**Remote-controlled tracked firefighting robot with water cannon**

**Who needs it**
Fire crews at petrochemical plants must put water on a fire and inspect the site without entering the danger zone. Robots are built to order for single plants, about 60 a year. Each crew maintains its own.

**Water**
- Takes three hoses with 2.5 inch BS 336 instantaneous couplings, at up to 12 bar. The waterway is proof-tested at 16 bar.
- Delivers at least 50 L/s and throws it 60 m in still air, from solid jet to fog.
- Aims 40° to either side and anywhere from 35° to 75° up.
- Stands firm on level ground at full water.

**Driving**
- Tows three charged hoses, 1,900 N in all, at 1.2 m/s.
- Runs two hours on a 48 V battery at a mean 1,400 W.
- Has 100 mm under the belly when standing.
- Can be dragged out backwards with its brakes on: 3,200 N.

**Seeing and sensing**
- Shows the view ahead and behind, and a heat image.
- Detects eight gases.
- Can raise its view by 350 mm on site.

**Size and mass**
- At most 1.0 m wide, 1.9 m long with inlet couplings, and 1.55 m high with the view lowered, antennas included.
- At most 550 kg dry.

**Surroundings**
- Outdoors and wet: IP67 for the hull, IP65 above it.
- Flammable gas may be present (zone 2).
- Works in the radiant heat of a fire while water runs.

**Service**
- Fuses can be changed without lifting gear.

**Maker**
A general fabrication and machine shop with its own paint and electrical assembly. Outside suppliers offer castings, forgings, extrusions, mouldings, gears, rubber, springs and electronics.

# The design

## What the jet does to a light machine

At 8 bar water leaves the nozzle at √(2 × 800,000 / 1,000) = 40 m/s. I choose 60 L/s, so the reaction is 60 × 40 = 2,400 N. Other loads:

- hose pull, 1,900 N at 0.4 m height
- recovery, 3,200 N
- water at 16 bar
- my own allowances: 100 N sideways on the raised head, and 3 g jolts; mast and mounts are not yet calculated for these

The tilt axis lies 680 mm up and 468 mm ahead of the last road wheels. A level jet asks 2,400 × 0.68 = 1,632 N m about those wheels. At 30° it asks 2,400 × (0.68 cos 30° − 0.468 sin 30°) = 852 N m. The weight, estimated at 450 kg, holds about 1,290 N m. Low jets are therefore the first decision.

| Question | Chosen | What loses, and why |
|---|---|---|
| Low jets | Hard stop at 30° | A level jet with the same reserve needs 1.9 times the moment: 860 kg, or the last wheels 0.27 m further back. Turning would then take 0.7 × 4,415 × 1.135 / (4 × 0.7) = 1,250 N a track, of 1,309 N rated |
| High view | Head rises 400 mm | A head fixed at that height tops out at 1,705 mm, over the 1,550 limit |
| Drive motors | Along the hull walls, on right-angle gearboxes | Across the hull, two sets of 150 + 295 mm need 890 mm; there are 498 |
| Waterway | Carried by the deck | Fixed to the hull, it would have to be opened, or the deck split round it, at each deck lift |

## Pulling hoses

A 14-tooth sprocket on a 60 mm pitch moves the track 840 mm a turn. A 3,000 rpm motor through 30:1 gives 1.4 m/s. Hoses and rolling drag (10% of weight) need (1,900 + 442) / 2 × 0.134 m = 157 N m a side, against 175 rated.

The shaft has its own two 6208 bearings. Taking 1,430 N in each run plus 2,990 N of peak pull, the outer one sees 5.85 × 81.6 / 37.6 = 12.7 kN, below its static rating of about 18 kN. The gearbox is left with little but torque.

Four sprung arms a side swing 15° each way. The end springs are stiffer, because those arms also take track tension and the jet's moment. A 51 N/mm spring, squeezed 42 mm, pushes each idler forward. Its nut runs back to release the track.

The battery holds 48 × 60 = 2,880 Wh, which is 2.06 h at 1,400 W.

## Carrying and aiming 60 L/s

Three inlets, fanned at 32°, meet in a cast collector. One DN80 pipe leads on at 12.6 m/s. That is fast and costs pressure: of 12 bar at the inlets, an estimated 9.2 reach the nozzle. DN100 would slow it to 7.3 m/s, but its larger bends raise the tilt axis by about 50 mm.

The jet's line crosses both aiming axes, so neither motor fights it. What remains is seal drag, bearing friction and, in tilt, about 10 kg at 0.2 m, or 20 N m. A 6 N m motor through 66:1 at only 25% efficiency gives 99 N m. The worm's 4° lead holds the aim without a brake while thread friction stays above tan 4.16° × cos 20° = 0.068; if it creeps under vibration, the motors need brakes. A crossed roller bearing in each swivel takes the water's thrust, 6,080 mm² × 1.6 MPa = 9.7 kN.

A fixed baffle forms a ring gap of about 1,500 mm². A sleeve slides 30 mm over the nozzle to shape jet or fog.

## A hull that can stand in water

Rim and deck flange are milled after welding. Twenty-two M8 screws squeeze 6 mm foam to 4 mm on steel spacers. The cooling riser is welded to pipe and deck, so no water joint opens into the hull. A membrane vent lets a quenched hull draw air.

## Pieces and processes

At 60 a year, laser cutting and machining avoid dedicated tools nearly everywhere.

| Family | Material | Process | What it asks of the shape |
|---|---|---|---|
| Hull and deck | S235 | Laser, press brake, welding | Mostly 4 mm sheet, 5 mm inside bends |
| Side plates, posts | 304 | Laser, turning, TIG | Spigots locate the posts |
| Waterway | 304 | Sand-cast collector, sawn pipe, turned sockets | Weld ends open all round |
| Arms; idler and roller mounts | 7075; 6061 | Milling | Mostly 10 mm inside corners |
| Wheels, caps | 6061, hard anodised | Turning | Round, dished |
| Sprocket; shaft | 450 HB wear steel; 42CrMo4 | Laser; turning | Flat sprocket on a separate hub |
| Swivel housings; spindles; worms | 6061; 304; 420 | Milling, turning | Running seats kept away from welds |
| Mast | 6061, 5052 cover, 304 tubes, acetal bushes | Sawing, milling, turning, laser | Stock sections |
| Springs | Spring steel | Coiling | Closed ends |
| Gaskets | EPDM foam | Laser | Flat rings |

Motors, gearboxes, tracks, dampers, bearings, throated worm wheels, pipe bends, battery and sensors are bought.

## Leads that must move

Three conduits arch from the deck to a box on the yoke. The nozzle's lead crosses to the barrel along the tilt axis, so tilting only twists it. A coiled lead inside the column follows the head. The main hoses stay behind the robot; the cooling line is stainless tube on the deck.

## Building and opening it

1. Weld and pressure-test the waterway, then bring the deck sheets down over it.
2. Weld the hull; bolt on side frames, wheels, drives and tracks.
3. Fit electronics, power tray and battery through the hull's mouth.
4. Dress the deck with its mast, lower it and close the joint.
5. Add yoke and barrel, pressure-test again with the barrel plugged, then add the nozzle.

For major service the deck lifts on four eye bolts with the waterway intact. A hatch is meant to give access to the main and branch fuses.

## Check against the brief

| Target | Verdict |
|---|---|
| Three BS 336 inlets, 12 bar | Inlets met; pressure to be proved at 16 bar |
| 16 bar proof | To be tested on the bench, and again with the deck welded on and the monitor fitted, a plug in place of its open nozzle; pipe wall stress is 1.6 × 77.9 / 11 = 11 MPa |
| 50 L/s, 60 m, jet to fog | To be tested; 60 L/s calculated at 8 bar |
| Aim | Met: 45° each way for the 40° asked, 30 to 85° up for 35 to 75° |
| Firm at full water | To be tested: 980 of 1,290 N m at 9.2 bar. Brakes hold 3,590 N against 2,390; grip of 0.41 is needed |
| Tow 1,900 N at 1.2 m/s | Missed with water running: no valve aboard shuts off the jet, and its push at 30° brings the pull to 1,900 + 442 + 2,390 = 4,732 N, of 2,618 rated. The waterway must get a slow-closing shut-off valve behind the hull, in the 1,900 − 1,665 = 235 mm of length left, with the sprays' feed and a relief valve for heated water ahead of it; surge, pressure loss and the added weight behind the last wheels have to be worked out. To be tested with the pumps idling: 1.4 m/s calculated, and a grip of 0.43 |
| 48 V, 2 h at 1,400 W | 2.06 h on nominal capacity, only 3% over for cold, ageing and the BMS's cut-off. The supplier must guarantee 2 × 1,400 = 2,800 Wh usable, or a larger battery must go in; to be tested |
| 100 mm clearance | Met: 112 under the drain plug, standing; about 80 with all arms at bump |
| Drag-out, 3,200 N | To be tested: the tow pin bends at 3,200 × 56 / 4 / 402 = 111 MPa, but the 4 mm stern sheet behind its base plate is the weak place, and its bending has to be worked out before release |
| Views, heat image, eight gases | Four cameras and eight gas cells are aboard; pictures and detection to be tested; the buyer must still say which gases |
| Raise view 350 mm | Met: 400 |
| Width, length, height | Met: 850, 1,665 and 1,370 mm, of 1,000, 1,900 and 1,550 allowed |
| 550 kg | 450 estimated; to be weighed |
| IP67, IP65 | To be tested |
| Zone 2 | Missed: many outside devices and the battery case are explosion-protected, but the hull holding drivers and contactor is not. It must be purged and held under monitored pressure, its vent replaced, and each unprotected device outside exchanged for a zone 2 type; that adds a gas supply and a wait at each start. The model below still lacks this, the shut-off valve, the tipping guard and the moved fuses, and each of these holds up its release |
| Radiant heat | To be tested, at a heat flux to be asked of the buyer; two sprays and a ceramic lining |
| Fuses without lifting gear | Missed: the control board's fuse and the battery's charge fuse need the deck off. Reach to the main and branch fuses is to be tested: they lie at least 310 mm below the deck and mostly beside the 134 × 154 opening. All four must move to a carrier right under the hatch, their unfused leads guarded against chafing |

The trade-offs are mine. The jet cannot go below 30°. Jet and full hose pull together would ask 980 + 760 = 1,740 N m at 9.2 bar, so the controller must hold the sum to 1,050. Against tipping, that leaves 175 N for towing at the lowest jet, or about 500 N at 8 bar. Slopes need a raised nozzle. As the controller can fail, a separate safety circuit must stop the tracks and the nozzle's tilt and shut the water before the robot tips, tripping early enough for the slow valve; its limits on slopes have to be worked out. Continuous full towing empties the battery in roughly 40 minutes.

design.py (build123d, millimetres) builds the pieces and their assembly, and ends with product, the parts list, where each made piece names the folder of its shop programs. Its other words: bodies: what moves as one, the first standing still; joins: how the copies of a body hold; joints: a tree, each at 0 in the pose drawn; stops: copies that meet at the end of a range; loops: pins that close a linkage; couples: gears, screws, belts and cables; springs: their two ends; cables: drawn only; order: each copy with the way it comes from, and how far; show: about six seconds of the product at work; yearly: how many are made in a year; spec: the ratings, loads, sizes and flows of such a product; drives: what moves each axis; tools: tool points with their payload. Part 1 of 4:

FILE: design.py
"""Tracked firefighting robot with a water monitor and a lifting sensor mast. +y is forward, +x its right."""

from functools import cache
from math import acos, asin, atan2, cos, degrees, dist, hypot, pi, radians, sin, sqrt, tan

from build123d import *


# Fasteners
CLEAR = {3: 3.4, 4: 4.5, 5: 5.5, 6: 6.6, 8: 9, 10: 11, 12: 13.5}
WASHER_SCREWS = {  # thread, length, and the captive washer's diameter and thickness; each screw that enters the hull has a bonded seal
    "Frame screw": (12, 20, 18, 1.5), "Housing screw": (10, 35, 16, 1.5), "Foot screw": (6, 50, 10, 1)}
PRESS = 0.02  # by which a bearing's seat is under its ring, about N7
PANEL_THREAD = 20  # M20 x 1.5, for glands and all panel devices
NECK_FLAT, NECK_PLAY = 9, 0.15  # a device that works one way up has a flat on its neck, and stands in a D-shaped hole
G14, G14_PITCH = 13.157, 1.337  # ISO 228 G1/4
G212, G212_PITCH = 75.184, 2.309  # ISO 228 G2 1/2

# Tracks and wheels
TRACK_X, TRACK_W, TRACK_PITCH = 350, 150, 60
BAND, TREAD, GUIDE_LUG = 12, 13, 12
ROAD_D, IDLER_D, ROLLER_D, WHEEL_W, WHEEL_GAP = 130, 150, 90, 40, 54
ROAD_Z = BAND + TREAD + ROAD_D / 2
IDLER_AT = (609, 296)
ROLLERS_AT = [(82, 395), (-214, 395)]
SPROCKET_AT, SPROCKET_TEETH, SPROCKET_ROOT, SPROCKET_TIP, SPROCKET_T = (-538, 210), 14, 255, 285, 12
SPROCKET_SCREWS = (43, 5)  # radius and count
HUB_D, HUB_W, BEARING_FACE, CAP_SEAT = 64, 50, 20, 59
ROLLER_HUB_D = 57  # the guide lugs pass 4.5 over it
WHEEL_BEARING = (20, 47, 14)  # 6204-2RS
CAP_T, CAP_SINK = 10, 2.24 * 8  # for ISO 10642 M8

# Suspension
ARM_L, ARM_WEB, ARM_LUG, SWING = 180, 16, (92, 42), 15
PIVOT_D, BUSH_D, BUSH_FLANGE, PIVOT_CAP_D, PIVOT_CAP_T = 30, 36, 2, 90, 21
SPANNER_HOLE, SPANNER_R = 6, 24
PIVOT_STUD = (30, 12)  # its length, and how much of it is in the cap
TRAIL, LEAD = -36, 55  # from plumb, forward positive
STATIONS = [(372, LEAD), (270, TRAIL), (15, TRAIL), (-240, TRAIL)]
DAMPER_L, DAMPER_TILT, DAMPER_EYE, DAMPER_THREAD = 165, 36, 20, 28  # tilt from the arm's line
SPRING_BORE, SPRING_TOP, SPRING_L, SPRING_FREE = 37, 24, 113, 138
SPRING_WIRES = {  # wire and active coils: 70, 21 and 65 N/mm; the end wheels bear the track's tension and the jet's moment too
    "Front spring": (8, 6.5), "Middle spring": (6, 8), "Rear spring": (8, 7)}
STATION_SPRINGS = ["Front spring", "Middle spring", "Middle spring", "Rear spring"]
BRACKET_SCREWS = [(-33, -70), (33, -70)]

# Track tensioner: the idler slides on two rods, and a spring of 2,130 N holds the track at 1,430 N, more than the drive's rated pull
IDLER_SLOPE, IDLER_TRAVEL = 5, (-6, 24)  # pays out 9 of track over a stone, and takes up 36: all arms at bump let go 31
IDLER_RELEASE, JACK_TRAVEL = 30, 74  # with its nut run back the spring is slack, and the idler goes back until the track has 43 to spare
CARRIER_END, CARRIER_FOOT, SHANK_END, SHANK_W = -111, (32, 84, 6), -107, 40
SLIDE_ROD, SLIDE_Y, SLIDE_OUT, SLIDE_GRIP, SLIDE_BUSH = 22, 22, 27, 26, (25, 25)
SLIDE_L, SLIDE_LUG, SLIDE_BASE, SLIDE_WAIST, SLIDE_EARS, SLIDE_TONGUE = 118, (28, 80, 46), 14, 56, 120, (64, 24, 8)
SLIDE_SCREWS, TONGUE_X, TONGUE_RUN = [(45, -49), (45, 49), (-20, 0)], 25, 24  # the guide slides home along its slot, and its seat into the spring
IDLER_SPRING, IDLER_SPRING_BORE, IDLER_SPRING_L, IDLER_SPRING_FREE = (7, 9.5), 30, 110, 152  # 51 N/mm
SEAT_T, SEAT_H, SEAT_L, SLEEVE_TAIL = 6, 14, 28, 40
JACK_D, JACK_L, JACK_NUT, JAM_NUT_T, JACK_BLOCK = 16, 180, (24, 14.8, 19.6), 8, (20, 30, 42)  # the nuts are ISO 7040 and ISO 4035 M16

# Hull
HULL_X, HULL_SIDE_T, SHEET, BEND_R = 255, 6, 4, 5
FLOOR_Z, RIM_Z, RIM_T, STERN_Y, BOW_Y, RIM_REAR = 120, 335, 8, -655, 600, -608
HULL_IN, HULL_TOP = HULL_X - HULL_SIDE_T, RIM_Z - RIM_T
BOW_FOOT, BOW_KNEE = 470, 260
STERN_TOP_R, STERN_FOOT_R, STERN_LIP = 45, 60, -598
FRAME_T = 12
FRAME_X = HULL_X + FRAME_T
FRAME_BOLTS = [(-320, 290), (-130, 215), (-100, 300), (140, 215), (320, 295), (515, 262)]
OPENING = (-550, 550, 222)  # rear, front and half width of the hull's mouth
DECK_SCREWS = [(s * 242, y) for s in (-1, 1) for y in range(-450, 451, 150)] + [(s * x, y) for s in (-1, 1) for x in (70, 222) for y in (-584, 584)]
BULKHEAD_Y, RAIL_X, RAIL, RAIL_SPAN = -40, 70, (30, 12), (-585, 465)
RAIL_TOP = FLOOR_Z + SHEET + RAIL[1]
STERN_FITTINGS, TOW_Z, TOW_X, TOW_OUT, TOW_T, TOW_PLATE = (133, 212), 212, 28, 55, 10, (92, 72, 5)
TOW_Y = STERN_Y - TOW_PLATE[2] - TOW_OUT  # the pin's handle turns 4 clear of the main switch's knob
RATING_PLATE, RATING_PLATE_AT = (58, 45, 1), (208, 209)
STOP_AT = (-184, -586)
DROP_X, DROP_Z = 150, 295
STERN_NECK, BILGE_PLUG_Y = 14, -575

# Deck
GASKET_FREE, GASKET_T, GASKET_SPACER = 6, 4, (8.4, 16)  # steel spacers stop the squeeze at a third, between faces that are milled after welding
HATCH_GASKET_FREE, HATCH_GASKET_T = 3, 2
DECK_PLAY, GASKET_PLAY = 3, 1  # each side, between the side plates
FLANGE_T, DECK_X, DECK_Z, STEP_Z, SHOULDER = 5, 230, 487, 420, 32
WALL_Z = RIM_Z + GASKET_T + FLANGE_T
TAIL_Y, REAR_WALL_Y, RIB_Y, FRONT_WALL_Y = -562, -443, -216, 308
TUNNEL_X = 56
NOSE_Y, NOSE_TOP, NOSE_BROW = 562, 452, 420
NOSE_DEVICES, NOSE_DEVICE_Z = {"Lamp": 165, "Obstacle sensor": 85}, 377
ANTENNA_AT = (173, -522)
GLANDS_AT = [(-152, 105), (-132, 140), (-112, 175)]
PAN_GLAND, VALVE_GLAND = (135, 135), (-75, -165)
RISER_HOLE, DECK_WAYS = 190.4, (24, 16)  # for the monitor, the lead screw and the mast's cable
SPRAYS_AT = [(-85, 270), (85, 270)]
BREATHER_AT = (-375, 440)  # on the right wall; its membrane lets a quenched hull draw air, and not water past its seals
MICROPHONE_AT = (-100, 372)
TAIL_SCREWS, WALL_SCREWS, SIDE_SCREW = [(-30, 467), (30, 467)], [(-176, 456), (176, 456)], (-424, 456)
HATCH, HATCH_AT, HATCH_LAP = (186, 206), (120, -327), 26
HATCH_SCREWS = [(a * 81, b * 91) for a in (-1, 0, 1) for b in (-1, 0, 1) if a or b]
FRONT_EYES, REAR_EYES, EYE_SPIGOT = [(-165, 275), (165, 275)], [(-110, -485), (110, -485)], 24  # for M12 eye bolts that lift the deck

# Track drive
SHAFT_D, DRIVE_BEARING, KEY, KEY_DEPTH = 40, (40, 80, 18), (12, 8, 70), 5
HOUSING_D, HOUSING_L, HOUSING_FLANGE, HOUSING_SCREWS = 152, 72, 12, (60, 6)
HOUSING_GROOVE = (140, 5, 3.1)  # middle, width and depth, outside the screws, for an O-ring 136 x 4
GEARBOX_SPIGOT, SHAFT_PLAY = 4, 0.4  # the spigot stands out of the hull's rolled plate, and stops the bearings without clamping them
INNER_BEARING_Z, OUTER_BEARING_Z, SHAFT_END, SHAFT_TAIL, KEYS_Z = GEARBOX_SPIGOT + SHAFT_PLAY, 42, 140, -100, (-58, 101)
GEARBOX, GEAR_RATIO, MOTOR_SCREW = (150, 160, 160), 30, 51

# Waterway: DN80 schedule 40, short-radius bends
PIPE_D, PIPE_BORE, ELBOW_R, PIPE_Z = 88.9, 77.9, 76, 400
COLLECTOR_Y, OUTLET_L, BRANCH_L, FAN, BRANCH_D, BRANCH_BORE = -650, 62, 180, 32, 90, 72
SOCKET_L, BOSS_HOLE, BOSS_H, DRAIN_Y, COOLING_Y = 34, 18, 16, -140, -180
BOSS_D, TEST_PORT = 25, 74  # degrees to the left of the collector's outlet

# Monitor
PAN_Y, PAN, ELEVATION = -30, -10, 80
PAN_RANGE, ELEVATION_RANGE = (-45, 45), (30, 85)  # between hard stops; a flatter jet at full pressure would lift the bow
FLANGE_NECK, SPINDLE_TOP, SWIVEL_D, SWIVEL_H, CASE_H = 44, 84, 190, 71, 60
SWIVEL_Z = PIPE_Z + ELBOW_R + FLANGE_NECK
YOKE_L = FLANGE_NECK + SPINDLE_TOP
SWIVEL_BEARING, LOWER_SEAT, CHAMBER_D = (90, 115, 13), -9, 142  # 6818, radial load only
THRUST_BEARING, UPPER_SEAT = (90, 130, 16), 40  # crossed rollers, C0 45 kN, against 9.7 kN of water at 16 bar and the jet's moment
THRUST_SHOULDER, THRUST_PLAY, COVER_GAP = (118, 5), 0.02, 0.2  # the cover clamps the split outer ring on this shoulder, and stays clear of the housing
CLAMP_SCREWS = (78, 8, 22.5)  # radius, count and first angle
SWIVEL_SCREWS = [(s * x, y) for x, y in ((64, 52), (50, -66)) for s in (-1, 1)]
MODULE, WHEEL_TEETH, WHEEL_FACE, WORM_PITCH_D, WORM_LEAD, LEAD_ANGLE = 2, 66, 16, 27.6, 6.3, 4.16
WORM_Y, WORM_Z, WORM_HALF, WORM_CUT, WORM_STUB, WORM_BEARING = 80, 24, 80, 44, 20, (15, 35, 11)  # 6202
FREE_STUB, WORM_SEAL, WORM_RECESS = 26, (10, 24, 7), (40.5, 1.5)  # the recess takes an O-ring 35 x 2 round each bearing
END_SCREW, MOTOR_OFFSET, GAUGE_X = 19, 20, 74
THIN_KEY, THIN_KEY_DEPTH = (8, 5, 28), 3  # DIN 6885-3
BARREL_END, LUG_Z, NOZZLE_THREAD, MOUTH_Z, SLEEVE_Z, SLEEVE_L, SLEEVE_STROKE = 190, 130, 85, 318, 232, 123, 30
SPIDER_Z, SPIDER_T, SPIGOT_BORE, SPIGOT_END, EAR_T = 138, 18, 81, 165, 6
ROD_AT, ACTUATOR_SCREWS, EAR_SCREWS = (-70, -24), [(-108, -8), (-68, 46)], (50.5, 4)
SLEEVE_BAND, SLEEVE_WAIST, SLEEVE_RINGS, SLEEVE_RING, BUMPER_T = (112, 26), 104, (40, 68), (101, 3), 5

# Mast
COLUMN_AT, COLUMN, COLUMN_WALL, COLUMN_R, COLUMN_TOP, COVER_T = (-194, -363), (60, 140), 5, 6, 1148, 2
COVER_SCREWS = [(-59, z) for z in (651, 797, 943, 1088)] + [(59, z) for z in (651, 1088)]
COVER_SLOTS = [(-32, z) for z in (994, 1035, 1076)]
FOOT_SCREWS, FOOT_SCREW_Z, COLUMN_CABLE = [(a * 15, b * 36) for a in (-1, 1) for b in (-1, 1)], 12, (0, 0)
DRAIN_D, DRAINS_AT = 8, [(-52, 28), (52, 28)]  # in the column's right wall, level with the top of its foot
PAD_SPAN, PAD_T = (-219, -80), 6
PAD_Z = DECK_Z - SHEET - PAD_T
CAP_Z, CAP_TOP, CAP_SIZE, CAP_SHIFT = 1124, 1166, (72, 186), (-1, 17)
PUSH_ROD_AT, GUIDE_AT, MAST_STROKE = (-122, -400), (-182, -312), 400
OUTER_TUBE, INNER_TUBE, GUIDE_TUBE = (45, 2.5), (32, 2), (20, 3)
TUBE_FOOT, TUBE_TOP, ROD_BUSH_L, ROD_SCREW, GUIDE_L = 22, 1178, 100, 27, 500
COLLAR_D, COLLAR_EAR, COLLAR_EAR_SCREWS = 64, (100, 10), [(-90, -20), (-90, 20)]  # reach and thickness of the ear that ties the push rod to the column's cap
HEAD_AT, HEAD, HEAD_Z, HEAD_FLOOR_T, HEAD_WALL, HEAD_EAVES, HEAD_RIDGE = (-138, -374), (124, 200), 1191, 5, 5, 84, 109
HEAD_SCREWS = [(a * 54, b * 92) for a in (-1, 1) for b in (-1, 1)]
LENS_Z, FRONT_LENS_X, BEZEL_SEAT = 57, 27, 42
GAS_CELLS = [(x, 30) for x in (-14, 14, 42)] + [(x, 58) for x in (-14, 14, 42)] + [(x, 84) for x in (-14, 14)]
GAS_BOARD, GAS_BOARD_AT, GAS_BOARD_HOLES = (84, 72), (0, -44), [(a * 38, b * 32) for a in (-1, 1) for b in (-1, 1)]

# Electrics
TRAY, TRAY_Y, TRAY_T, TRAY_SCREWS = (184, 470), -313, 5, (-538, -90)
BATTERY, BATTERY_Y, BATTERY_SCREW = (400, 380, 170), 240, 205
TRAY_UNITS = {  # places, size, distance of the two screws from the middle
    "Traction driver": ([(-45, -450), (45, -450)], (80, 150, 55), 82),
    "Contactor": ([(-45, -295)], (56, 56, 62), 35),
    "Main fuse": ([(45, -295)], (34, 70, 36), 42),
    "Branch fuse": ([(8, -295)], (24, 50, 30), 32),
    "Converter": ([(0, -180)], (110, 100, 42), 57),
}
BOARD, BOARD_T, BOARD_Z, SPACER_L = (220, 110), 1.6, 225, 10
BOARD_HOLES = [(x, y) for x in (-105, 0, 105) for y in (-50, 50)]
PLUGS = {  # on the control board, whose x runs to the robot's left
    "pan": (-68, 45), "nozzle": (-32, 43), "pressure": (-12, 43), "mast": (20, 43), "tilt": (72, 45),
    "supply": (-88, -44), "stop": (-34, -46), "right lamp": (-20, -46), "left lamp": (-10, -46),
    "valve": (16, -46), "right brake": (36, -46), "left brake": (48, -46), "contactor": (68, -46),
    "video": (103, 26), "drivers": (103, 6), "head": (103, -18),
    "radio": (-103, 30), "right obstacle": (-103, 15), "left obstacle": (-103, 2), "right drop": (-103, -11), "left drop": (-103, -24),
}
GAS_PLUGS = [(x, y) for y in (30, 20) for x in (-24, -8, 8, 24)]
CAMERA_PLUGS, MAST_PLUG = [(30, -20), (-34, 8), (34, 8)], (-16, -30)
RADIO_X, RADIO, RADIO_SCREW = 170, (70, 100, 30), 57
CABLE_WAYS, CABLE_WAY = [(-110, 298), (110, 298)], (70, 36)


# Sketches that many pieces share

def outline(*corners):
    """A closed polygon; a corner (x, y, r) is rounded."""
    with BuildSketch() as sketch:
        Polygon(*[c[:2] for c in corners], align=None)
        for x, y, radius in (c for c in corners if len(c) == 3):
            fillet(sketch.vertices().sort_by_distance((x, y, 0))[0], radius)
    return sketch.sketch


def folded(path, thickness=SHEET):
    """The section of a bent sheet. path follows its middle; a bend is (x, y, inside radius)."""
    left, right = [], []
    for k, (x, y, *radius) in enumerate(path):
        a, b = path[max(k - 1, 0)], path[min(k + 1, len(path) - 1)]
        before = atan2(y - a[1], x - a[0]) if k else atan2(b[1] - y, b[0] - x)
        turn = (atan2(b[1] - y, b[0] - x) - before + pi) % (2 * pi) - pi if radius else 0
        reach, way = thickness / 2 / cos(turn / 2), before + turn / 2
        left.append((x - reach * sin(way), y + reach * cos(way), *[r + thickness * (turn < 0) for r in radius]))
        right.append((x + reach * sin(way), y - reach * cos(way), *[r + thickness * (turn > 0) for r in radius]))
    return outline(*right, *left[::-1])


def half_section(start, outside, inside=(), edge=0.5):
    """Half the section of a round piece about Z. From start on, each (d, z) runs up to z; a cone is ((d0, d1), z).
    Square outer corners get a lead-in chamfer of edge."""
    def side(steps):
        points, z0 = [], start
        for d, z1 in steps:
            d0, d1 = d if isinstance(d, tuple) else (d, d)
            points += [p for p in ((d0 / 2, z0), (d1 / 2, z1)) if p not in points]
            z0 = z1
        return points

    ring, corners = side(outside) + side(inside or [(0, outside[-1][1])])[::-1], []
    for a, p, b in zip(ring[-1:] + ring, ring, ring[1:] + ring[:1]):
        before, after = dist(a, p), dist(p, b)
        square = (p[0] - a[0]) * (b[1] - p[1]) - (p[1] - a[1]) * (b[0] - p[0]) > 0.9999 * before * after
        if edge and square and p[0] and min(before, after) > 2.2 * edge:
            corners += [tuple(u + (v - u) * edge / dist(p, q) for u, v in zip(p, q)) for q in (a, b)]
        else:
            corners.append(p)
    return Plane.XZ * outline(*corners)


def groove(d0, d1, z, width):
    """The section of a ring groove between two diameters, from z on."""
    return half_section(z, [(d1, z + width)], [(d0, z + width)], edge=0)


def d_shape(play=NECK_PLAY):
    """A panel device's neck with its flat toward X, or the hole for it."""
    with BuildSketch() as neck:
        Circle(PANEL_THREAD / 2 + play)
        with Locations((NECK_FLAT + play, 0)):
            Rectangle(PANEL_THREAD, PANEL_THREAD, align=(Align.MIN, Align.CENTER), mode=Mode.SUBTRACT)
    return neck.sketch


def circle_of(radius, count, start=0):
    return [(radius * cos(radians(start + 360 * k / count)), radius * sin(radians(start + 360 * k / count))) for k in range(count)]


def frame(origin, z, x=None):
    return Plane(origin=origin, x_dir=x, z_dir=z).location


def arm_frame(side, y, angle):
    """Origin on the pivot amid the track, X toward the wheel, Y toward the damper."""
    a, hand = radians(angle), 1 if angle > 0 else -1
    return frame((side * TRACK_X, y, ROAD_Z + ARM_L * cos(a)), (hand, 0, 0), (0, sin(a), -cos(a)))


def idler_frame(side):
    """Origin amid the idler, X forward along its slide, Z outward."""
    return frame((side * TRACK_X, *IDLER_AT), (side, 0, 0), (0, cos(radians(IDLER_SLOPE)), sin(radians(IDLER_SLOPE))))


def spot(at, x=0, y=0, z=0):
    return tuple(round(v, 3) for v in (at * Pos(x, y, z)).position)


def way(at, x=0, y=0, z=0):
    return tuple(round(v, 5) for v in (at * Pos(x, y, z)).position - at.position)


DAMPER_TOP = (ARM_LUG[0] - DAMPER_L * cos(radians(DAMPER_TILT)), ARM_LUG[1] + DAMPER_L * sin(radians(DAMPER_TILT)))
DAMPER_BUMP, DAMPER_DROOP = (abs(DAMPER_L - dist(DAMPER_TOP, spot(Rot(0, 0, a), *ARM_LUG)[:2])) for a in (SWING, -SWING))
PIVOTS_AT = [spot(arm_frame(1, *s))[1:] for s in STATIONS]
DAMPERS_AT = [spot(arm_frame(1, *s), *DAMPER_TOP)[1:] for s in STATIONS]
ROAD_WHEELS_AT = [spot(arm_frame(1, *s), ARM_L)[1:] for s in STATIONS]
FRAME_TO_TRACK = TRACK_X - FRAME_X
MID = SHEET / 2
BOW_SLOPE = atan2(BOW_KNEE - FLOOR_Z, BOW_Y - BOW_FOOT)
HULL_PATH = [(STERN_LIP, HULL_TOP - MID), (STERN_Y + MID, HULL_TOP - MID, STERN_TOP_R - SHEET), (STERN_Y + MID, FLOOR_Z + MID, STERN_FOOT_R - SHEET),
             (BOW_FOOT - MID * tan(BOW_SLOPE / 2), FLOOR_Z + MID, BEND_R), (BOW_Y - MID, BOW_KNEE + MID * tan(pi / 4 - BOW_SLOPE / 2), BEND_R), (BOW_Y - MID, HULL_TOP)]
STERN_SEATS = [frame((s * STERN_FITTINGS[0], STERN_Y, STERN_FITTINGS[1]), (0, -1, 0), (0, 0, -1)) for s in (-1, 1)]
DROP_SEATS = [frame((s * DROP_X, BOW_Y, DROP_Z), (0, 1, 0), (0, 0, -1)) for s in (-1, 1)]
SIDE_SEATS = [frame((s * DECK_X, *SIDE_SCREW), (s, 0, 0)) for s in (-1, 1)]
BREATHER_SEAT, BILGE_SEAT = frame((DECK_X, *BREATHER_AT), (1, 0, 0)), frame((0, BILGE_PLUG_Y, FLOOR_Z), (0, 0, -1))
NOSE_SEATS = {x: frame((x, NOSE_Y, NOSE_DEVICE_Z), (0, 1, 0), (0, 0, -1)) for x in [0, *(s * x for x in NOSE_DEVICES.values() for s in (-1, 1))]}


def mirrored(half):
    """A whole section from its left half."""
    return half + [(-x, *rest) for x, *rest in half[::-1]]


def shell_path(inset, shoulder=0, grow=0):
    """The deck's section, inset from its outer skin."""
    x, z, radius = inset - DECK_X, DECK_Z - inset, BEND_R + grow
    cut = shoulder - inset * (2 - sqrt(2))
    return mirrored([(x, WALL_Z), *([(x, z - cut, radius), (x + cut, z, radius)] if shoulder else [(x, z, radius)])])


def hood_path(inset, grow=0):
    """The section of the rear step with its pipe tunnel."""
    return mirrored([(inset - DECK_X, WALL_Z), (inset - DECK_X, STEP_Z - inset, BEND_R + grow),
                     (inset - TUNNEL_X, STEP_Z - inset, BEND_R), (inset - TUNNEL_X, DECK_Z - inset, BEND_R + grow)])


NOSE_PATH = [(FRONT_WALL_Y + SHEET + 0.26, NOSE_TOP - MID), (NOSE_Y - MID, NOSE_BROW - MID, BEND_R), (NOSE_Y - MID, WALL_Z)]
ROD_SCREWS = [(a * ROD_SCREW, b * ROD_SCREW) for a in (-1, 1) for b in (-1, 1)]


def moved(points, by):
    return [(x + by[0], y + by[1]) for x, y in points]


# Hull

@cache
def make_hull_side():
    with BuildPart() as side:
        with BuildSketch():
            add(outline((STERN_Y, HULL_TOP, STERN_TOP_R), (STERN_Y, FLOOR_Z, STERN_FOOT_R), (BOW_FOOT, FLOOR_Z, BEND_R + SHEET),
                        (BOW_Y, BOW_KNEE, BEND_R + SHEET), (BOW_Y, HULL_TOP)))
            with Locations(SPROCKET_AT):
                Circle(DRIVE_BEARING[1] / 2 + 0.3, mode=Mode.SUBTRACT)
            with Locations(*moved(circle_of(*HOUSING_SCREWS), SPROCKET_AT)):
                Circle(CLEAR[10] / 2, mode=Mode.SUBTRACT)
            with Locations(*FRAME_BOLTS):
                Circle(CLEAR[12] / 2, mode=Mode.SUBTRACT)
        extrude(amount=HULL_SIDE_T)
    return side.part


@cache
def make_hull_wrap():
    """Stern, floor and bow in one sheet."""
    with BuildPart() as wrap:
        extrude(Plane.YZ * folded(HULL_PATH), HULL_IN, both=True)
        for seat in STERN_SEATS + DROP_SEATS:
            extrude(seat * d_shape(), -SHEET, mode=Mode.SUBTRACT)
        with Locations(BILGE_SEAT):
            Hole(G14 / 2, SHEET)
    return wrap.part


def deck_ring(screw_hole, play=0, notched=True):
    """The outline that rim, gasket and deck flange share. The stop button and its lead come down into the notch."""
    rear, front, half = OPENING
    with BuildSketch() as ring:
        with Locations((0, (RIM_REAR + BOW_Y) / 2)):
            RectangleRounded(2 * (HULL_X - play), BOW_Y - RIM_REAR, 4)
        with Locations((0, (rear + front) / 2)):
            RectangleRounded(2 * half, front - rear, 10, mode=Mode.SUBTRACT)
        with Locations(*DECK_SCREWS):
            Circle(screw_hole / 2, mode=Mode.SUBTRACT)
        if notched:
            with Locations((STOP_AT[0], rear)):
                SlotCenterToCenter(2 * (rear - STOP_AT[1]), PANEL_THREAD + 3, rotation=90, mode=Mode.SUBTRACT)
        else:
            with Locations(STOP_AT):
                Circle(PANEL_THREAD / 2, mode=Mode.SUBTRACT)
    return ring.sketch


@cache
def make_hull_rim():
    with BuildPart() as rim:
        extrude(deck_ring(8), RIM_T)
    return rim.part


@cache
def make_deck_gasket():
    with BuildPart() as gasket:
        extrude(deck_ring(GASKET_SPACER[1] + 0.5, GASKET_PLAY), GASKET_FREE)
    return gasket.part


@cache
def make_bulkhead():
    bottom = FLOOR_Z + SHEET
    with BuildPart() as bulkhead:
        with BuildSketch():
            with Locations((0, (bottom + HULL_TOP) / 2)):
                Rectangle(2 * HULL_IN, HULL_TOP - bottom)
            with Locations((-RAIL_X, bottom), (RAIL_X, bottom)):
                RectangleRounded(RAIL[0] + 14, 2 * RAIL[1] + 8, 3, mode=Mode.SUBTRACT)
            with Locations(*CABLE_WAYS):
                SlotOverall(*CABLE_WAY, mode=Mode.SUBTRACT)
            with Locations(*moved(BOARD_HOLES, (0, BOARD_Z))):
                Circle(3 / 2, mode=Mode.SUBTRACT)
            with Locations(*[(a * RADIO_X, BOARD_Z + b * RADIO_SCREW) for a in (-1, 1) for b in (-1, 1)]):
                Circle(4 / 2, mode=Mode.SUBTRACT)
        extrude(amount=SHEET)
    return bulkhead.part


@cache
def make_floor_rail():
    with BuildPart() as rail:
        with Locations((0, sum(RAIL_SPAN) / 2, RAIL[1] / 2)):
            Box(RAIL[0], RAIL_SPAN[1] - RAIL_SPAN[0], RAIL[1])
        with Locations(*[(0, y) for y in (*TRAY_SCREWS, BATTERY_Y - BATTERY_SCREW, BATTERY_Y + BATTERY_SCREW)]):
            Hole(8 / 2)
    return rail.part


TOW_PIN = (16, 126, 50, 32, 12)  # diameter, straight, bend angle, bend radius, handle
TOW_THREAD = 16


def flat_plate(size, radius):
    with BuildPart() as plate:
        with BuildSketch():
            RectangleRounded(*size[:2], radius)
        extrude(amount=size[2])
    return plate.part


@cache
def make_rating_plate():
    return flat_plate(RATING_PLATE, 2)


@cache
def make_tow_plate():
    return flat_plate(TOW_PLATE, 4)


def tow_cheek(hole):
    with BuildPart() as cheek:
        with BuildSketch():
            add(outline((0, -32), (TOW_OUT + 20, -24, 12), (TOW_OUT + 20, 24, 12), (0, 32)))
            with Locations((TOW_OUT, 0)):
                Circle(hole / 2, mode=Mode.SUBTRACT)
        extrude(amount=TOW_T)
    return cheek.part


@cache
def make_tow_cheek():
    return tow_cheek(TOW_PIN[0] + 0.5)


@cache
def make_tapped_tow_cheek():
    return tow_cheek(TOW_PIN[0])


@cache
def make_tow_pin():
    d, straight, angle, radius, handle = TOW_PIN
    with BuildPart() as pin:
        with BuildLine(Plane.XZ):
            Line((0, 0), (0, straight))
            JernArc((0, straight), (0, 1), radius, -angle)
            PolarLine((radius * (1 - cos(radians(angle))), straight + radius * sin(radians(angle))), handle, 90 - angle)
        with BuildSketch():
            Circle(d / 2)
        sweep()
    return pin.part


# Deck

@cache
def make_deck_flange():
    with BuildPart() as flange:
        extrude(deck_ring(CLEAR[8], DECK_PLAY, notched=False), FLANGE_T)
    return flange.part


MAST_HOLES = [(moved(ROD_SCREWS, PUSH_ROD_AT) + moved(FOOT_SCREWS, COLUMN_AT), CLEAR[6]), ([PUSH_ROD_AT], DECK_WAYS[0]), (moved([COLUMN_CABLE], COLUMN_AT), DECK_WAYS[1])]
HATCH_WAY = (HATCH[0] - 2 * HATCH_LAP, HATCH[1] - 2 * HATCH_LAP, 15)


@cache
def make_rear_shell():
    """The square-shouldered part of the deck, which carries the mast."""
    with BuildPart() as shell:
        extrude(Plane.XZ.offset(-RIB_Y) * folded(shell_path(MID)), RIB_Y - REAR_WALL_Y - SHEET)
        with Locations(Pos(0, 0, DECK_Z)):
            for points, d in (*MAST_HOLES, (moved(HATCH_SCREWS, HATCH_AT), 5)):
                with Locations(*points):
                    Hole(d / 2, SHEET)
        with Locations(*SIDE_SEATS):
            Hole(5 / 2, SHEET)
        with Locations(BREATHER_SEAT):
            Hole(PANEL_THREAD / 2, SHEET)
        with BuildSketch(Plane.XY.offset(DECK_Z)):
            with Locations(HATCH_AT):
                RectangleRounded(*HATCH_WAY)
        extrude(amount=-SHEET, mode=Mode.SUBTRACT)
    return shell.part


@cache
def make_hatch():
    with BuildPart() as hatch:
        add(flat_plate((*HATCH, SHEET), 12))
        with Locations(*HATCH_SCREWS):
            Hole(CLEAR[5] / 2)
    return hatch.part


@cache
def make_hatch_gasket():
    with BuildPart() as gasket:
        with BuildSketch():
            RectangleRounded(*HATCH, 12)
            RectangleRounded(*HATCH_WAY, mode=Mode.SUBTRACT)
            with Locations(*HATCH_SCREWS):
                Circle(GASKET_SPACER[1] / 2 + 0.25, mode=Mode.SUBTRACT)
        extrude(amount=HATCH_GASKET_FREE)
    return gasket.part


@cache
def make_lifting_boss():  # flush with the deck and blind
    with BuildPart() as boss:
        revolve(half_section(-32, [(32, -SHEET), (EYE_SPIGOT - 0.4, 0)]), Axis.Z)
        Hole(12 / 2, 25)
    return boss.part


@cache
def make_mast_pad():  # bridges from the rear wall to the rib under both feet of the mast
    rear, (left, right) = REAR_WALL_Y + SHEET, PAD_SPAN
    with BuildPart() as pad:
        with BuildSketch():
            with Locations(((left + right) / 2, (rear + RIB_Y) / 2)):
                RectangleRounded(right - left, RIB_Y - rear, 4)
            for points, d in MAST_HOLES:
                with Locations(*points):
                    Circle(d / 2, mode=Mode.SUBTRACT)
        extrude(amount=PAD_T)
    return pad.part


@cache
def make_front_shell():
    """The slope-shouldered part of the deck, which carries the monitor."""
    with BuildPart() as shell:
        extrude(Plane.XZ.offset(-FRONT_WALL_Y) * folded(shell_path(MID, SHOULDER)), FRONT_WALL_Y - RIB_Y - SHEET)
        with Locations(Pos(0, 0, DECK_Z)):
            with Locations((0, PAN_Y)):
                Hole(RISER_HOLE / 2, SHEET)
            with Locations((0, COOLING_Y)):
                Hole(BOSS_D / 2 + 0.1, SHEET)
            with Locations(*GLANDS_AT, PAN_GLAND, VALVE_GLAND, *SPRAYS_AT):
                Hole(PANEL_THREAD / 2, SHEET)
            with Locations(*FRONT_EYES):
                Hole(EYE_SPIGOT / 2, SHEET)
    return shell.part


def cross_wall(section, windows, pipe=0, screws=(), saddle=False):
    """A saddle is open below the pipe, and comes down over the finished waterway."""
    with BuildPart() as wall:
        with BuildSketch():
            add(outline(*section))
            for x, z, width, height in windows:
                with Locations((x, z)):
                    RectangleRounded(width, height, min(width, height) * 0.3, mode=Mode.SUBTRACT)
            if pipe:
                with Locations((0, PIPE_Z)):
                    Circle(pipe / 2, mode=Mode.SUBTRACT)
                    if saddle:
                        Rectangle(pipe, PIPE_Z, align=(Align.CENTER, Align.MAX), mode=Mode.SUBTRACT)
            if screws:
                with Locations(*screws):
                    Circle(5 / 2, mode=Mode.SUBTRACT)
        extrude(amount=SHEET)
    return wall.part


@cache
def make_deck_rib():
    return cross_wall(shell_path(0, grow=SHEET), [(s * 135, 400, 120, 76) for s in (-1, 1)], PIPE_D + 0.4, saddle=True)


@cache
def make_rear_wall():
    return cross_wall(shell_path(0, grow=SHEET), [(s * 140, 380, 120, 44) for s in (-1, 1)], PIPE_D + 6, WALL_SCREWS, saddle=True)


@cache
def make_front_wall():
    return cross_wall(shell_path(0, SHOULDER, SHEET), [(0, 392, 400, 70)])


@cache
def make_tail_plate():
    return cross_wall(hood_path(0, SHEET), [(*MICROPHONE_AT, 6, 30)], PIPE_D + 0.4, TAIL_SCREWS)


@cache
def make_rear_hood():
    with BuildPart() as hood:
        extrude(Plane.XZ.offset(-REAR_WALL_Y) * folded(hood_path(MID)), REAR_WALL_Y - TAIL_Y - SHEET)
        with Locations(*[(s * ANTENNA_AT[0], ANTENNA_AT[1], STEP_Z) for s in (-1, 1)]):
            Hole(PANEL_THREAD / 2, SHEET)
        with Locations(*[(*p, STEP_Z) for p in REAR_EYES]):
            Hole(EYE_SPIGOT / 2, SHEET)
    return hood.part


@cache
def make_nose():
    with BuildPart() as nose:
        extrude(Plane.YZ * folded(NOSE_PATH), DECK_X - SHEET, both=True)
        with Locations(*[seat for x, seat in NOSE_SEATS.items() if x]):
            Hole(PANEL_THREAD / 2, SHEET)
        extrude(NOSE_SEATS[0] * d_shape(), -SHEET, mode=Mode.SUBTRACT)
    return nose.part


@cache
def make_nose_cheek():
    rear = FRONT_WALL_Y + SHEET
    with BuildPart() as cheek:
        extrude(outline((rear, WALL_Z), (NOSE_Y, WALL_Z), (NOSE_Y, NOSE_BROW, BEND_R + SHEET), (rear, NOSE_TOP)), SHEET)
    return cheek.part


LINING_T = 3


@cache
def make_heat_lining():  # ceramic fibre paper under the deck
    with BuildPart() as lining:
        with BuildSketch():
            add(outline((-185, RIB_Y + 20, 10), (185, RIB_Y + 20, 10), (185, 245, 10), (-85, 245, 10), (-85, 75, 10), (-185, 75, 10)))
            with Locations((0, PAN_Y)):
                Circle(RISER_HOLE / 2 + 10, mode=Mode.SUBTRACT)
            with Locations(PAN_GLAND, VALVE_GLAND):
                Circle(20, mode=Mode.SUBTRACT)
            with Locations((0, PAN_Y - 120)):
                Rectangle(90, 200, mode=Mode.SUBTRACT)
        extrude(amount=LINING_T)
    return lining.part


# Track frame and suspension

POST_SPIGOT, DAMPER_SPIGOT = 40, 20
ROLLER_SCREWS = [p for at in ROLLERS_AT for p in moved(BRACKET_SCREWS, at)]
SLIDE_X = CARRIER_END - IDLER_RELEASE - SLIDE_L / 2
SLIDE_ON_PLATE = Pos(*IDLER_AT) * Rot(0, 0, IDLER_SLOPE) * Pos(SLIDE_X, 0)
IDLER_SCREWS = [spot(SLIDE_ON_PLATE, *p)[:2] for p in SLIDE_SCREWS]


@cache
def make_side_plate():
    with BuildPart() as plate:
        with BuildSketch():
            add(outline((-365, 385, 20), (-365, 260, 30), (-290, 185, 30), (300, 185, 20), (335, 145, 20), (425, 145, 30), (540, 235, 20),
                        (540, 345, 15), (440, 385, 30)))
            with Locations(*PIVOTS_AT):
                Circle(POST_SPIGOT / 2 + 0.2, mode=Mode.SUBTRACT)
            with Locations(*DAMPERS_AT):
                Circle(DAMPER_SPIGOT / 2 + 0.2, mode=Mode.SUBTRACT)
            with Locations(*FRAME_BOLTS):
                Circle(12 / 2, mode=Mode.SUBTRACT)
            with Locations(*ROLLER_SCREWS, *IDLER_SCREWS):
                Circle(10 / 2, mode=Mode.SUBTRACT)
            with Locations(SLIDE_ON_PLATE * Pos(TONGUE_X + TONGUE_RUN / 2, 0)):
                SlotOverall(SLIDE_TONGUE[0] + TONGUE_RUN + 0.6, SLIDE_TONGUE[1] + 0.3, mode=Mode.SUBTRACT)
            with Locations((-90, 255)):
                SlotOverall(110, 40, mode=Mode.SUBTRACT)
        extrude(amount=FRAME_T)
    return plate.part


PIVOT_FACE = HUB_W / 2 + BUSH_FLANGE + 0.2


@cache
def make_pivot_post():
    shoulder, end = FRAME_TO_TRACK - PIVOT_FACE, FRAME_TO_TRACK + PIVOT_FACE
    with BuildPart() as post:
        revolve(half_section(2 - FRAME_T, [(POST_SPIGOT, 0), (56, shoulder), (PIVOT_D - 0.06, end)]), Axis.Z)
        with Locations((0, 0, end)):
            Hole(8 / 2, 22)
    return post.part


PIN_SEAT = (10.02, 20)  # the damper pin's shank is carried in the post, not by its thread


@cache
def make_damper_post():
    end = FRAME_TO_TRACK - DAMPER_EYE / 2
    with BuildPart() as post:
        revolve(half_section(2 - FRAME_T, [(DAMPER_SPIGOT, 0), (32, 30), ((32, 22), 55), (22, end)]), Axis.Z)
        with Locations((0, 0, end)):
            CounterBoreHole(8 / 2, PIN_SEAT[0] / 2, PIN_SEAT[1], PIN_SEAT[1] + 19)
    return post.part


@cache
def make_jack_block():
    with BuildPart() as block:
        with Locations((0, 0, JACK_BLOCK[2] / 2)):
            Box(*JACK_BLOCK)
        with Locations(frame((0, 0, SLIDE_OUT), (1, 0, 0))):
            Hole(JACK_D / 2)
    return block.part


HUB_SEAT, CLIP_GROOVE = WHEEL_BEARING[1] - PRESS, (49.5, 1.85)  # DIN 472 for a 47 bore


def hub_bore():
    """Takes two 6204 bearings from one side, between a lip and a circlip."""
    d, top = HUB_SEAT, HUB_W / 2
    return Plane.XZ * outline((0, -top), (20, -top), (20, -BEARING_FACE), (d / 2, -BEARING_FACE), (d / 2, BEARING_FACE),
                              (CLIP_GROOVE[0] / 2, BEARING_FACE), (CLIP_GROOVE[0] / 2, BEARING_FACE + CLIP_GROOVE[1]),
                              (d / 2, BEARING_FACE + CLIP_GROOVE[1]), (d / 2, top - 0.5), (d / 2 + 0.5, top), (0, top))


def blend(sketch, radius):
    """The vertices of a sketch that are inside corners, for a cutter's radius."""
    face = sketch.faces()[0]
    around = lambda v: sum(face.is_inside(Vector(v) + Vector(*p)) for p in circle_of(radius / 20, 24, 3))
    return [v for v in face.outer_wire().vertices() if around(v) > 13]


PIVOT_BOSS, WEB_HALF, LUG_R = 76, 22, 12
EYE_BUSH, EYE_SEAL = (10.03, 14.03, 10), (9.97, 14, 3)  # the damper's lower pin rocks in a pressed bush between two sealing rings
LUG_BORE = EYE_SEAL[1]
ARM_NIPPLE = frame((-PIVOT_BOSS / 2, 0, 0), (-1, 0, 0))  # feeds the room between the two bushes


@cache
def make_suspension_arm():
    x, y = ARM_LUG
    with BuildPart() as arm:
        with BuildSketch() as web:
            Circle(PIVOT_BOSS / 2)
            with Locations((ARM_L, 0)):
                Circle(HUB_D / 2)
            add(outline((0, -WEB_HALF), (ARM_L, -WEB_HALF), (ARM_L, WEB_HALF), (0, WEB_HALF)))
            add(outline((x - LUG_R, 0), (x + 66, 0), (x - LUG_R, y + 26, LUG_R)))
            fillet(blend(web.sketch_local, 10), 10)
        extrude(amount=ARM_WEB / 2, both=True)
        Cylinder(PIVOT_BOSS / 2, HUB_W)
        with Locations((ARM_L, 0)):
            Cylinder(HUB_D / 2, HUB_W)
        revolve(Pos(ARM_L, 0) * hub_bore(), Axis((ARM_L, 0, 0), (0, 0, 1)), mode=Mode.SUBTRACT)
        Hole((BUSH_D - PRESS) / 2)
        with Locations(ARM_LUG):
            Hole(LUG_BORE / 2)
        with Locations(ARM_NIPPLE):
            Hole(8 / 2, PIVOT_BOSS / 2)
    return arm.part


BRACKET_SOLE, BRACKET_FOOT, BRACKET_GRIP = (96, 44, 12), 12, 69


@cache
def make_roller_bracket():
    y = BRACKET_SCREWS[0][1]
    with BuildPart() as bracket:
        with BuildSketch() as upright:
            Circle(ROLLER_HUB_D / 2)
            with Locations((0, (y - 22) / 2)):
                Rectangle(40, 22 - y)
            fillet(blend(upright.sketch_local, 10), 10)
        extrude(amount=HUB_W / 2, both=True)
        with BuildSketch(Plane.XY.offset(-HUB_W / 2)) as root:
            add(upright.sketch)
            with Locations((0, y)):
                RectangleRounded(*BRACKET_SOLE)
            fillet(blend(root.sketch_local, 10), 10)
        extrude(amount=HUB_W / 2 + BRACKET_FOOT)
        with BuildSketch(Plane.XY.offset(-FRAME_TO_TRACK)):
            with Locations((0, y)):
                RectangleRounded(*BRACKET_SOLE)
        extrude(amount=FRAME_TO_TRACK - HUB_W / 2)
        revolve(hub_bore(), Axis.Z, mode=Mode.SUBTRACT)
        with Locations(*[(*p, BRACKET_FOOT) for p in BRACKET_SCREWS]):
            CounterBoreHole(CLEAR[10] / 2, 9, FRAME_TO_TRACK + BRACKET_FOOT - BRACKET_GRIP)
    return bracket.part


SLIDE_Z, CARRIER_SOLE = SLIDE_OUT - FRAME_TO_TRACK, 6 - FRAME_TO_TRACK
SLIDE_TAIL = SLIDE_X - SLIDE_L / 2 - IDLER_TRAVEL[1]
SPRING_REAR = SLIDE_TAIL - SEAT_T - IDLER_SPRING_L
JACK_NUT_X = SPRING_REAR - SEAT_T - SLEEVE_TAIL
JACK_X = JACK_NUT_X - JACK_NUT[2] - JACK_TRAVEL - JAM_NUT_T - JACK_BLOCK[0] / 2
ROD_SEATS = [frame((CARRIER_END, s * SLIDE_Y, SLIDE_Z), (-1, 0, 0)) for s in (-1, 1)]
BUSH_SEATS = {s: [frame((s * SLIDE_L / 2, y, SLIDE_OUT), (s, 0, 0)) for y in (-SLIDE_Y, SLIDE_Y)] for s in (-1, 1)}


@cache
def make_idler_carrier():  # its foot lies under the shank, and passes behind the front damper
    with BuildPart() as carrier:
        with BuildSketch() as shank:
            Circle(HUB_D / 2)
            add(outline((0, -SHANK_W / 2), (0, SHANK_W / 2), (SHANK_END, SHANK_W / 2, 12), (SHANK_END, -SHANK_W / 2, 12)))
            fillet(blend(shank.sketch_local, 10), 10)
        extrude(amount=HUB_W / 2, both=True)
        with BuildSketch(Plane.XY.offset(CARRIER_SOLE)):
            with Locations((CARRIER_END + CARRIER_FOOT[0] / 2, 0)):
                RectangleRounded(*CARRIER_FOOT)
        extrude(amount=-CARRIER_SOLE - HUB_W / 2)
        revolve(hub_bore(), Axis.Z, mode=Mode.SUBTRACT)
        with Locations(*ROD_SEATS):
            Hole(SLIDE_ROD / 2, SLIDE_GRIP)
    return carrier.part


@cache
def make_idler_guide():  # its tongue stands in the side plate, so that no screw bears the idler's moment by friction
    lug = (SLIDE_L - SLIDE_LUG[0]) / 2
    with BuildPart() as guide:
        with BuildSketch() as base:
            Rectangle(SLIDE_L, SLIDE_WAIST)
            with Locations((-lug, 0)):
                Rectangle(*SLIDE_LUG[:2])
            with Locations((lug, 0)):
                RectangleRounded(SLIDE_LUG[0], SLIDE_EARS, 8)
            fillet(blend(base.sketch_local, 10), 10)
        extrude(amount=SLIDE_BASE)
        with Locations((-lug, 0), (lug, 0)):
            Box(*SLIDE_LUG, align=(Align.CENTER, Align.CENTER, Align.MIN))
        with BuildSketch():
            with Locations((TONGUE_X, 0)):
                SlotOverall(*SLIDE_TONGUE[:2])
        extrude(amount=-SLIDE_TONGUE[2])
        with Locations(*BUSH_SEATS[1]):
            Hole(SLIDE_BUSH[0] / 2)
        with Locations(*SLIDE_SCREWS):
            Hole(CLEAR[10] / 2)
    return guide.part


@cache
def make_idler_rod():
    end = CARRIER_END - SLIDE_TAIL
    with BuildPart() as rod:
        revolve(half_section(-SLIDE_GRIP, [(SLIDE_ROD + 0.04, 0), (SLIDE_ROD - 0.06, end)], edge=1), Axis.Z)
        with Locations((0, 0, end)):
            Hole(12 / 2, 24)
    return rod.part


SEAT_FLANGE, SEAT_SPIGOT, SLEEVE_BORE = IDLER_SPRING_BORE + 2 * IDLER_SPRING[0], IDLER_SPRING_BORE - 1, JACK_D + 0.5


@cache
def make_spring_seat():
    with BuildPart() as seat:
        revolve(half_section(0, [(SEAT_FLANGE, SEAT_T), (SEAT_SPIGOT, SEAT_L)], [(CLEAR[12], SEAT_H), (19, SEAT_L)]), Axis.Z)
    return seat.part


@cache
def make_spring_sleeve():  # the spring's rear seat; its nose stops the idler's recoil before the track can jump, and its tail brings the nut out from behind a damper
    nose = SLIDE_TAIL - SEAT_L + IDLER_TRAVEL[0] - JACK_NUT_X
    with BuildPart() as sleeve:
        revolve(half_section(0, [(SEAT_SPIGOT, SLEEVE_TAIL), (SEAT_FLANGE, SLEEVE_TAIL + SEAT_T), (SEAT_SPIGOT, nose)]), Axis.Z)
        Hole(SLEEVE_BORE / 2)
    return sleeve.part


@cache
def make_axle():
    d, _, width = WHEEL_BEARING
    end, shoulder = CAP_SEAT - 2, BEARING_FACE - width
    with BuildPart() as axle:
        revolve(half_section(-end, [(d - 0.02, -shoulder), (26, shoulder), (d - 0.02, end)]), Axis.Z)
        with Locations(Pos(0, 0, end), frame((0, 0, -end), (0, 0, -1))):
            Hole(8 / 2, 24)
    return axle.part


def wheel(d, recess):
    """One of a pair: a boss that bears on the bearing's inner ring, a rim, and a dish for the cap."""
    inner, outer = WHEEL_GAP / 2, WHEEL_GAP / 2 + WHEEL_W
    with BuildPart() as disc:
        revolve(half_section(BEARING_FACE, [(27, inner), (d, outer)], [(WHEEL_BEARING[0], CAP_SEAT), (recess, outer)]), Axis.Z)
    return disc.part


@cache
def make_road_wheel():
    return wheel(ROAD_D, ROAD_D - 24)


@cache
def make_idler_wheel():
    return wheel(IDLER_D, IDLER_D - 24)


@cache
def make_roller():
    return wheel(ROLLER_D, ROLLER_D - 18)


def cap(d):
    with BuildPart() as disc:
        revolve(half_section(0, [(d, CAP_T)], edge=1.5), Axis.Z)
        with Locations((0, 0, CAP_T)):
            CounterSinkHole(CLEAR[8] / 2, CAP_SINK / 2, counter_sink_angle=90)
    return disc.part


@cache
def make_wheel_cap():
    return cap(82)


@cache
def make_roller_cap():
    return cap(58)


@cache
def make_pivot_cap():  # a pin spanner screws it onto the post's stud
    with BuildPart() as disc:
        revolve(half_section(0, [(PIVOT_CAP_D, PIVOT_CAP_T)], edge=1.5), Axis.Z)
        with Locations(frame((0, 0, 0), (0, 0, -1))):
            Hole(8 / 2, PIVOT_STUD[1] + 5)
        with Locations(*[(0, s * SPANNER_R, PIVOT_CAP_T) for s in (-1, 1)]):
            Hole(SPANNER_HOLE / 2, 6)
    return disc.part


def coil_spring(wire, bore=SPRING_BORE, length=SPRING_L):
    with BuildPart() as spring:
        revolve(groove(bore, bore + 2 * wire, 0, length), Axis.Z)
    return spring.part


@cache
def make_front_spring():
    return coil_spring(SPRING_WIRES["Front spring"][0])


@cache
def make_middle_spring():
    return coil_spring(SPRING_WIRES["Middle spring"][0])


@cache
def make_rear_spring():
    return coil_spring(SPRING_WIRES["Rear spring"][0])


@cache
def make_idler_spring():
    return coil_spring(IDLER_SPRING[0], IDLER_SPRING_BORE, IDLER_SPRING_L)

@cache
def make_spring_nut():  # M28 x 1.5, sets the ride height
    with BuildPart() as nut:
        revolve(half_section(-4, [(SPRING_BORE - 1, 0), (50, 10)], [(DAMPER_THREAD, 10)]), Axis.Z)
        with Locations(*[frame((x, 0, 5), (x, 0, 0)) for x in (-25, 25)]):
            Hole(5 / 2, 5)  # for a pin spanner
    return nut.part


# Track drive

HUB_START = OUTER_BEARING_Z + DRIVE_BEARING[2]
SPROCKET_Z = TRACK_X - HULL_X - SPROCKET_T / 2
HUB_END, HUB_PILOT, SEAL = SHAFT_END + 2, 60, (55, 72, 8)


def drive_housing_blank():
    return half_section(0, [(HOUSING_D, HOUSING_FLANGE), (100, HOUSING_L)], [(DRIVE_BEARING[1] - PRESS, HUB_START), (SEAL[1], HOUSING_L)])


@cache
def make_drive_housing():
    middle, width, depth = HOUSING_GROOVE
    with BuildPart() as housing:
        revolve(drive_housing_blank(), Axis.Z)
        revolve(groove(middle - width, middle + width, 0, depth), Axis.Z, mode=Mode.SUBTRACT)
        with Locations(*circle_of(*HOUSING_SCREWS)):
            Hole(CLEAR[10] / 2)
    return housing.part


@cache
def make_drive_shaft():  # k6 in the bearings and the hub, h7 in the gearbox; a key bears 72 MPa when the track slips on dry concrete
    slip, seat = SHAFT_D - 0.02, SHAFT_D + 0.01
    with BuildPart() as shaft:
        revolve(half_section(SHAFT_TAIL, [(slip, INNER_BEARING_Z), (seat, INNER_BEARING_Z + DRIVE_BEARING[2]), (49, OUTER_BEARING_Z),
                                          (seat, SHAFT_END)]), Axis.Z)
        with BuildSketch(Plane.YZ.offset(SHAFT_D / 2 - KEY_DEPTH)):  # DIN 6885 keyways
            with Locations(*[(0, z) for z in KEYS_Z]):
                SlotOverall(KEY[2], KEY[0], rotation=90)
        extrude(amount=KEY[1], mode=Mode.SUBTRACT)
        with Locations((0, 0, SHAFT_END)):
            Hole(12 / 2, 30)
    return shaft.part


HUB_KEYWAY = SHAFT_D / 2 + 3.3
HUB_FLANGE = 103  # the heads of the housing's screws pass it


@cache
def make_sprocket_hub():
    with BuildPart() as hub:
        revolve(half_section(HUB_START, [(51, HUB_START + 2), (SEAL[0], SPROCKET_Z - 12), (HUB_FLANGE, SPROCKET_Z), (HUB_PILOT, HUB_END)], [(SHAFT_D, HUB_END)]), Axis.Z)
        with Locations((HUB_KEYWAY / 2, 0, HUB_END / 2)):
            Box(HUB_KEYWAY, KEY[0], 2 * HUB_END, mode=Mode.SUBTRACT)
        with Locations(*circle_of(*SPROCKET_SCREWS, 36)):
            Hole(8 / 2)
    return hub.part


@cache
def make_sprocket():
    root, tip = SPROCKET_ROOT / 2, SPROCKET_TIP / 2
    with BuildPart() as sprocket:
        with BuildSketch():
            Circle(root)
            with PolarLocations(0, SPROCKET_TEETH):
                add(outline((root - 4, -15), (tip, -6, 4), (tip, 6, 4), (root - 4, 15)))
            with PolarLocations(84, SPROCKET_SCREWS[1]):
                Circle(22, mode=Mode.SUBTRACT)
            with Locations(*circle_of(*SPROCKET_SCREWS, 36)):
                Circle(CLEAR[8] / 2, mode=Mode.SUBTRACT)
            Circle(HUB_PILOT / 2 + 0.2, mode=Mode.SUBTRACT)
        extrude(amount=SPROCKET_T)
    return sprocket.part


@cache
def make_end_washer():
    with BuildPart() as washer:
        revolve(half_section(0, [(HUB_PILOT, 8)], [(CLEAR[12], 8)], edge=1), Axis.Z)
    return washer.part


# Waterway

PIPE_L = PAN_Y - ELBOW_R - COLLECTOR_Y - OUTLET_L
BRANCHES = [frame((0, 0, 0), (sin(radians(a)), -cos(radians(a)), 0), (0, 0, 1)) for a in (-FAN, 0, FAN)]
OUTLET = frame((0, 0, 0), (0, 1, 0), (0, 0, 1))
FROM_FOOT = (Align.CENTER, Align.CENTER, Align.MIN)
COLLECTOR_BALL, CROTCH_R = 110, 4
COLLECTOR_TAPS = [frame((0, DRAIN_Y, -BRANCH_D / 2), (0, 0, -1), (0, 1, 0)), Rot(0, 0, TEST_PORT) * frame((0, sqrt(COLLECTOR_BALL ** 2 - BOSS_HOLE ** 2) / 2, 0), (0, 1, 0))]


def collector_form(d, ball, beyond=0):
    """Three branches and the outlet, which meet in a ball."""
    with BuildPart() as form:
        with Locations(Rot(0, 90, 90)):
            Sphere(ball / 2)
        with Locations(*BRANCHES):
            Cylinder(d / 2, BRANCH_L + beyond, align=FROM_FOOT)
        with Locations(OUTLET):
            Cylinder(d / 2, OUTLET_L + beyond, align=FROM_FOOT)
        fillet(form.edges().filter_by(GeomType.ELLIPSE), CROTCH_R)
    return form.part


@cache
def make_collector():
    with BuildPart() as collector:
        add(collector_form(BRANCH_D, COLLECTOR_BALL))
        add(collector_form(BRANCH_BORE, COLLECTOR_BALL - BRANCH_D + BRANCH_BORE, 1), mode=Mode.SUBTRACT)
        with Locations(*COLLECTOR_TAPS):
            Hole(BOSS_HOLE / 2, 20)
    return collector.part


@cache
def make_inlet_socket():  # G2 1/2 inside
    with BuildPart() as socket:
        revolve(half_section(0, [(BRANCH_D, SOCKET_L - 10), (98, SOCKET_L)], [(G212, SOCKET_L)], edge=1), Axis.Z)
    return socket.part


def pipe(length, boss):
    with BuildPart() as tube:
        revolve(groove(PIPE_BORE, PIPE_D, 0, length), Axis.Z)
        with Locations(frame((PIPE_D / 2, 0, boss), (1, 0, 0))):
            Hole(BOSS_HOLE / 2, 20)
    return tube.part


@cache
def make_main_pipe():
    return pipe(PIPE_L, COOLING_Y - COLLECTOR_Y - OUTLET_L)


@cache
def make_yoke_pipe():
    return pipe(YOKE_L, GAUGE_X)


@cache
def make_pipe_boss():  # G1/4 inside
    with BuildPart() as boss:
        revolve(half_section(-5, [(BOSS_HOLE - 0.6, 0), (BOSS_D, BOSS_H)], [(G14, BOSS_H)]), Axis.Z)
    return boss.part


RISER_L, RISER_BORE = DECK_Z + BOSS_H - PIPE_Z - PIPE_D / 2, 10


@cache
def make_cooling_riser():  # welded to the main pipe and to the deck, so that no water joint opens into the hull; G1/4 inside
    with BuildPart() as riser:
        revolve(half_section(-5, [(BOSS_HOLE - 0.6, 0), (BOSS_D, RISER_L)]), Axis.Z)
        with Locations((0, 0, RISER_L)):
            CounterBoreHole(RISER_BORE / 2, G14 / 2, BOSS_H)
    return riser.part


# Swivels of the monitor: Z is the water's way, with the joint face at 0

SEAL_BORE, SEAL_GROOVE = 88, (93.6, -25, 4)  # for an O-ring 87 x 3.5
SOCKET_FACE, FLANGE_SPIGOT = -18, 104
SOCKET_GROOVE = (115, 5, 3.1)  # middle, width and depth; an O-ring 112 x 4 lies against its outer wall
WEEP_D, WEEP_HOLE = 4.5, frame((SWIVEL_D / 2, 0, -12.7), (1, 0, 0))  # lets out what passes the seal, ahead of the bearings


def swivel_socket_blank():
    return half_section(-FLANGE_NECK, [(PIPE_D, -39), (SWIVEL_D, SOCKET_FACE)], [(PIPE_BORE, -32), (FLANGE_SPIGOT + 0.6, SOCKET_FACE)])


@cache
def make_swivel_socket():  # takes the welds, and has no running fit
    middle, width, depth = SOCKET_GROOVE
    with BuildPart() as socket:
        revolve(swivel_socket_blank(), Axis.Z)
        revolve(groove(middle - width, middle + width, SOCKET_FACE - depth, depth), Axis.Z, mode=Mode.SUBTRACT)
        with Locations(*[(*p, SOCKET_FACE) for p in SWIVEL_SCREWS]):
            Hole(10 / 2, 16)
    return socket.part


@cache
def make_swivel_flange():  # bolted between socket and housing: no weld comes near the seats of seal and bearing
    with BuildPart() as flange:
        revolve(half_section(-31, [(FLANGE_SPIGOT, SOCKET_FACE), (SWIVEL_D, 0), (CHAMBER_D - 0.06, 4)],
                             [(SEAL_BORE, -15), (106, LOWER_SEAT - 0.5), (SWIVEL_BEARING[1] - PRESS, 4)]), Axis.Z)
        revolve(groove(SEAL_BORE - 1, *SEAL_GROOVE), Axis.Z, mode=Mode.SUBTRACT)
        with Locations(*SWIVEL_SCREWS):
            Hole(CLEAR[10] / 2)
        with Locations(WEEP_HOLE):
            Hole(WEEP_D / 2, SWIVEL_D / 2)
    return flange.part


SPINDLE_COLLAR, SPINDLE_NUT, NUT_PINS = 128, (104, 5), (48.5, 4)  # the nut is M90 x 1, with holes for a pin spanner
COVER_BORE, LIP_GROOVE = 120, (114.8, 63, 4)  # for an O-ring 115 x 3, which keeps the jet's fall-back out


@cache
def make_swivel_spindle():  # the thick land and collar lie between its weld and its bearing seat
    d, _, width = THRUST_BEARING
    nose, shoulder = SEAL_BORE - 0.4, UPPER_SEAT + width
    with BuildPart() as spindle:
        revolve(half_section(-30, [((nose - 2, nose), -27), (nose, -14.5), (d - 0.03, shoulder), (97, shoulder + 1), (COVER_BORE - 0.4, SWIVEL_H + 1),
                                   (SPINDLE_COLLAR, SWIVEL_H + 6), (PIPE_D, SPINDLE_TOP)], [(PIPE_BORE, SPINDLE_TOP)]), Axis.Z)
        revolve(groove(LIP_GROOVE[0], COVER_BORE, *LIP_GROOVE[1:]), Axis.Z, mode=Mode.SUBTRACT)
        with BuildSketch(Plane.YZ.offset(d / 2 - THIN_KEY_DEPTH)):
            with Locations((0, WORM_Z)):
                SlotOverall(THIN_KEY[2], THIN_KEY[0], rotation=90)
        extrude(amount=THIN_KEY[1], mode=Mode.SUBTRACT)
    return spindle.part


@cache
def make_spindle_nut():  # clamps both inner rings and the worm wheel against the spindle's shoulder
    d, height = SPINDLE_NUT
    with BuildPart() as nut:
        revolve(half_section(-height, [(d, -0.5), (97, 0)], [(SWIVEL_BEARING[0], 0)], edge=0), Axis.Z)
        with Locations(*circle_of(*NUT_PINS)):
            Hole(3 / 2)
    return nut.part


END_SCREWS = [(a * END_SCREW, b * END_SCREW) for b in (1, -1) for a in (-1, 1)]
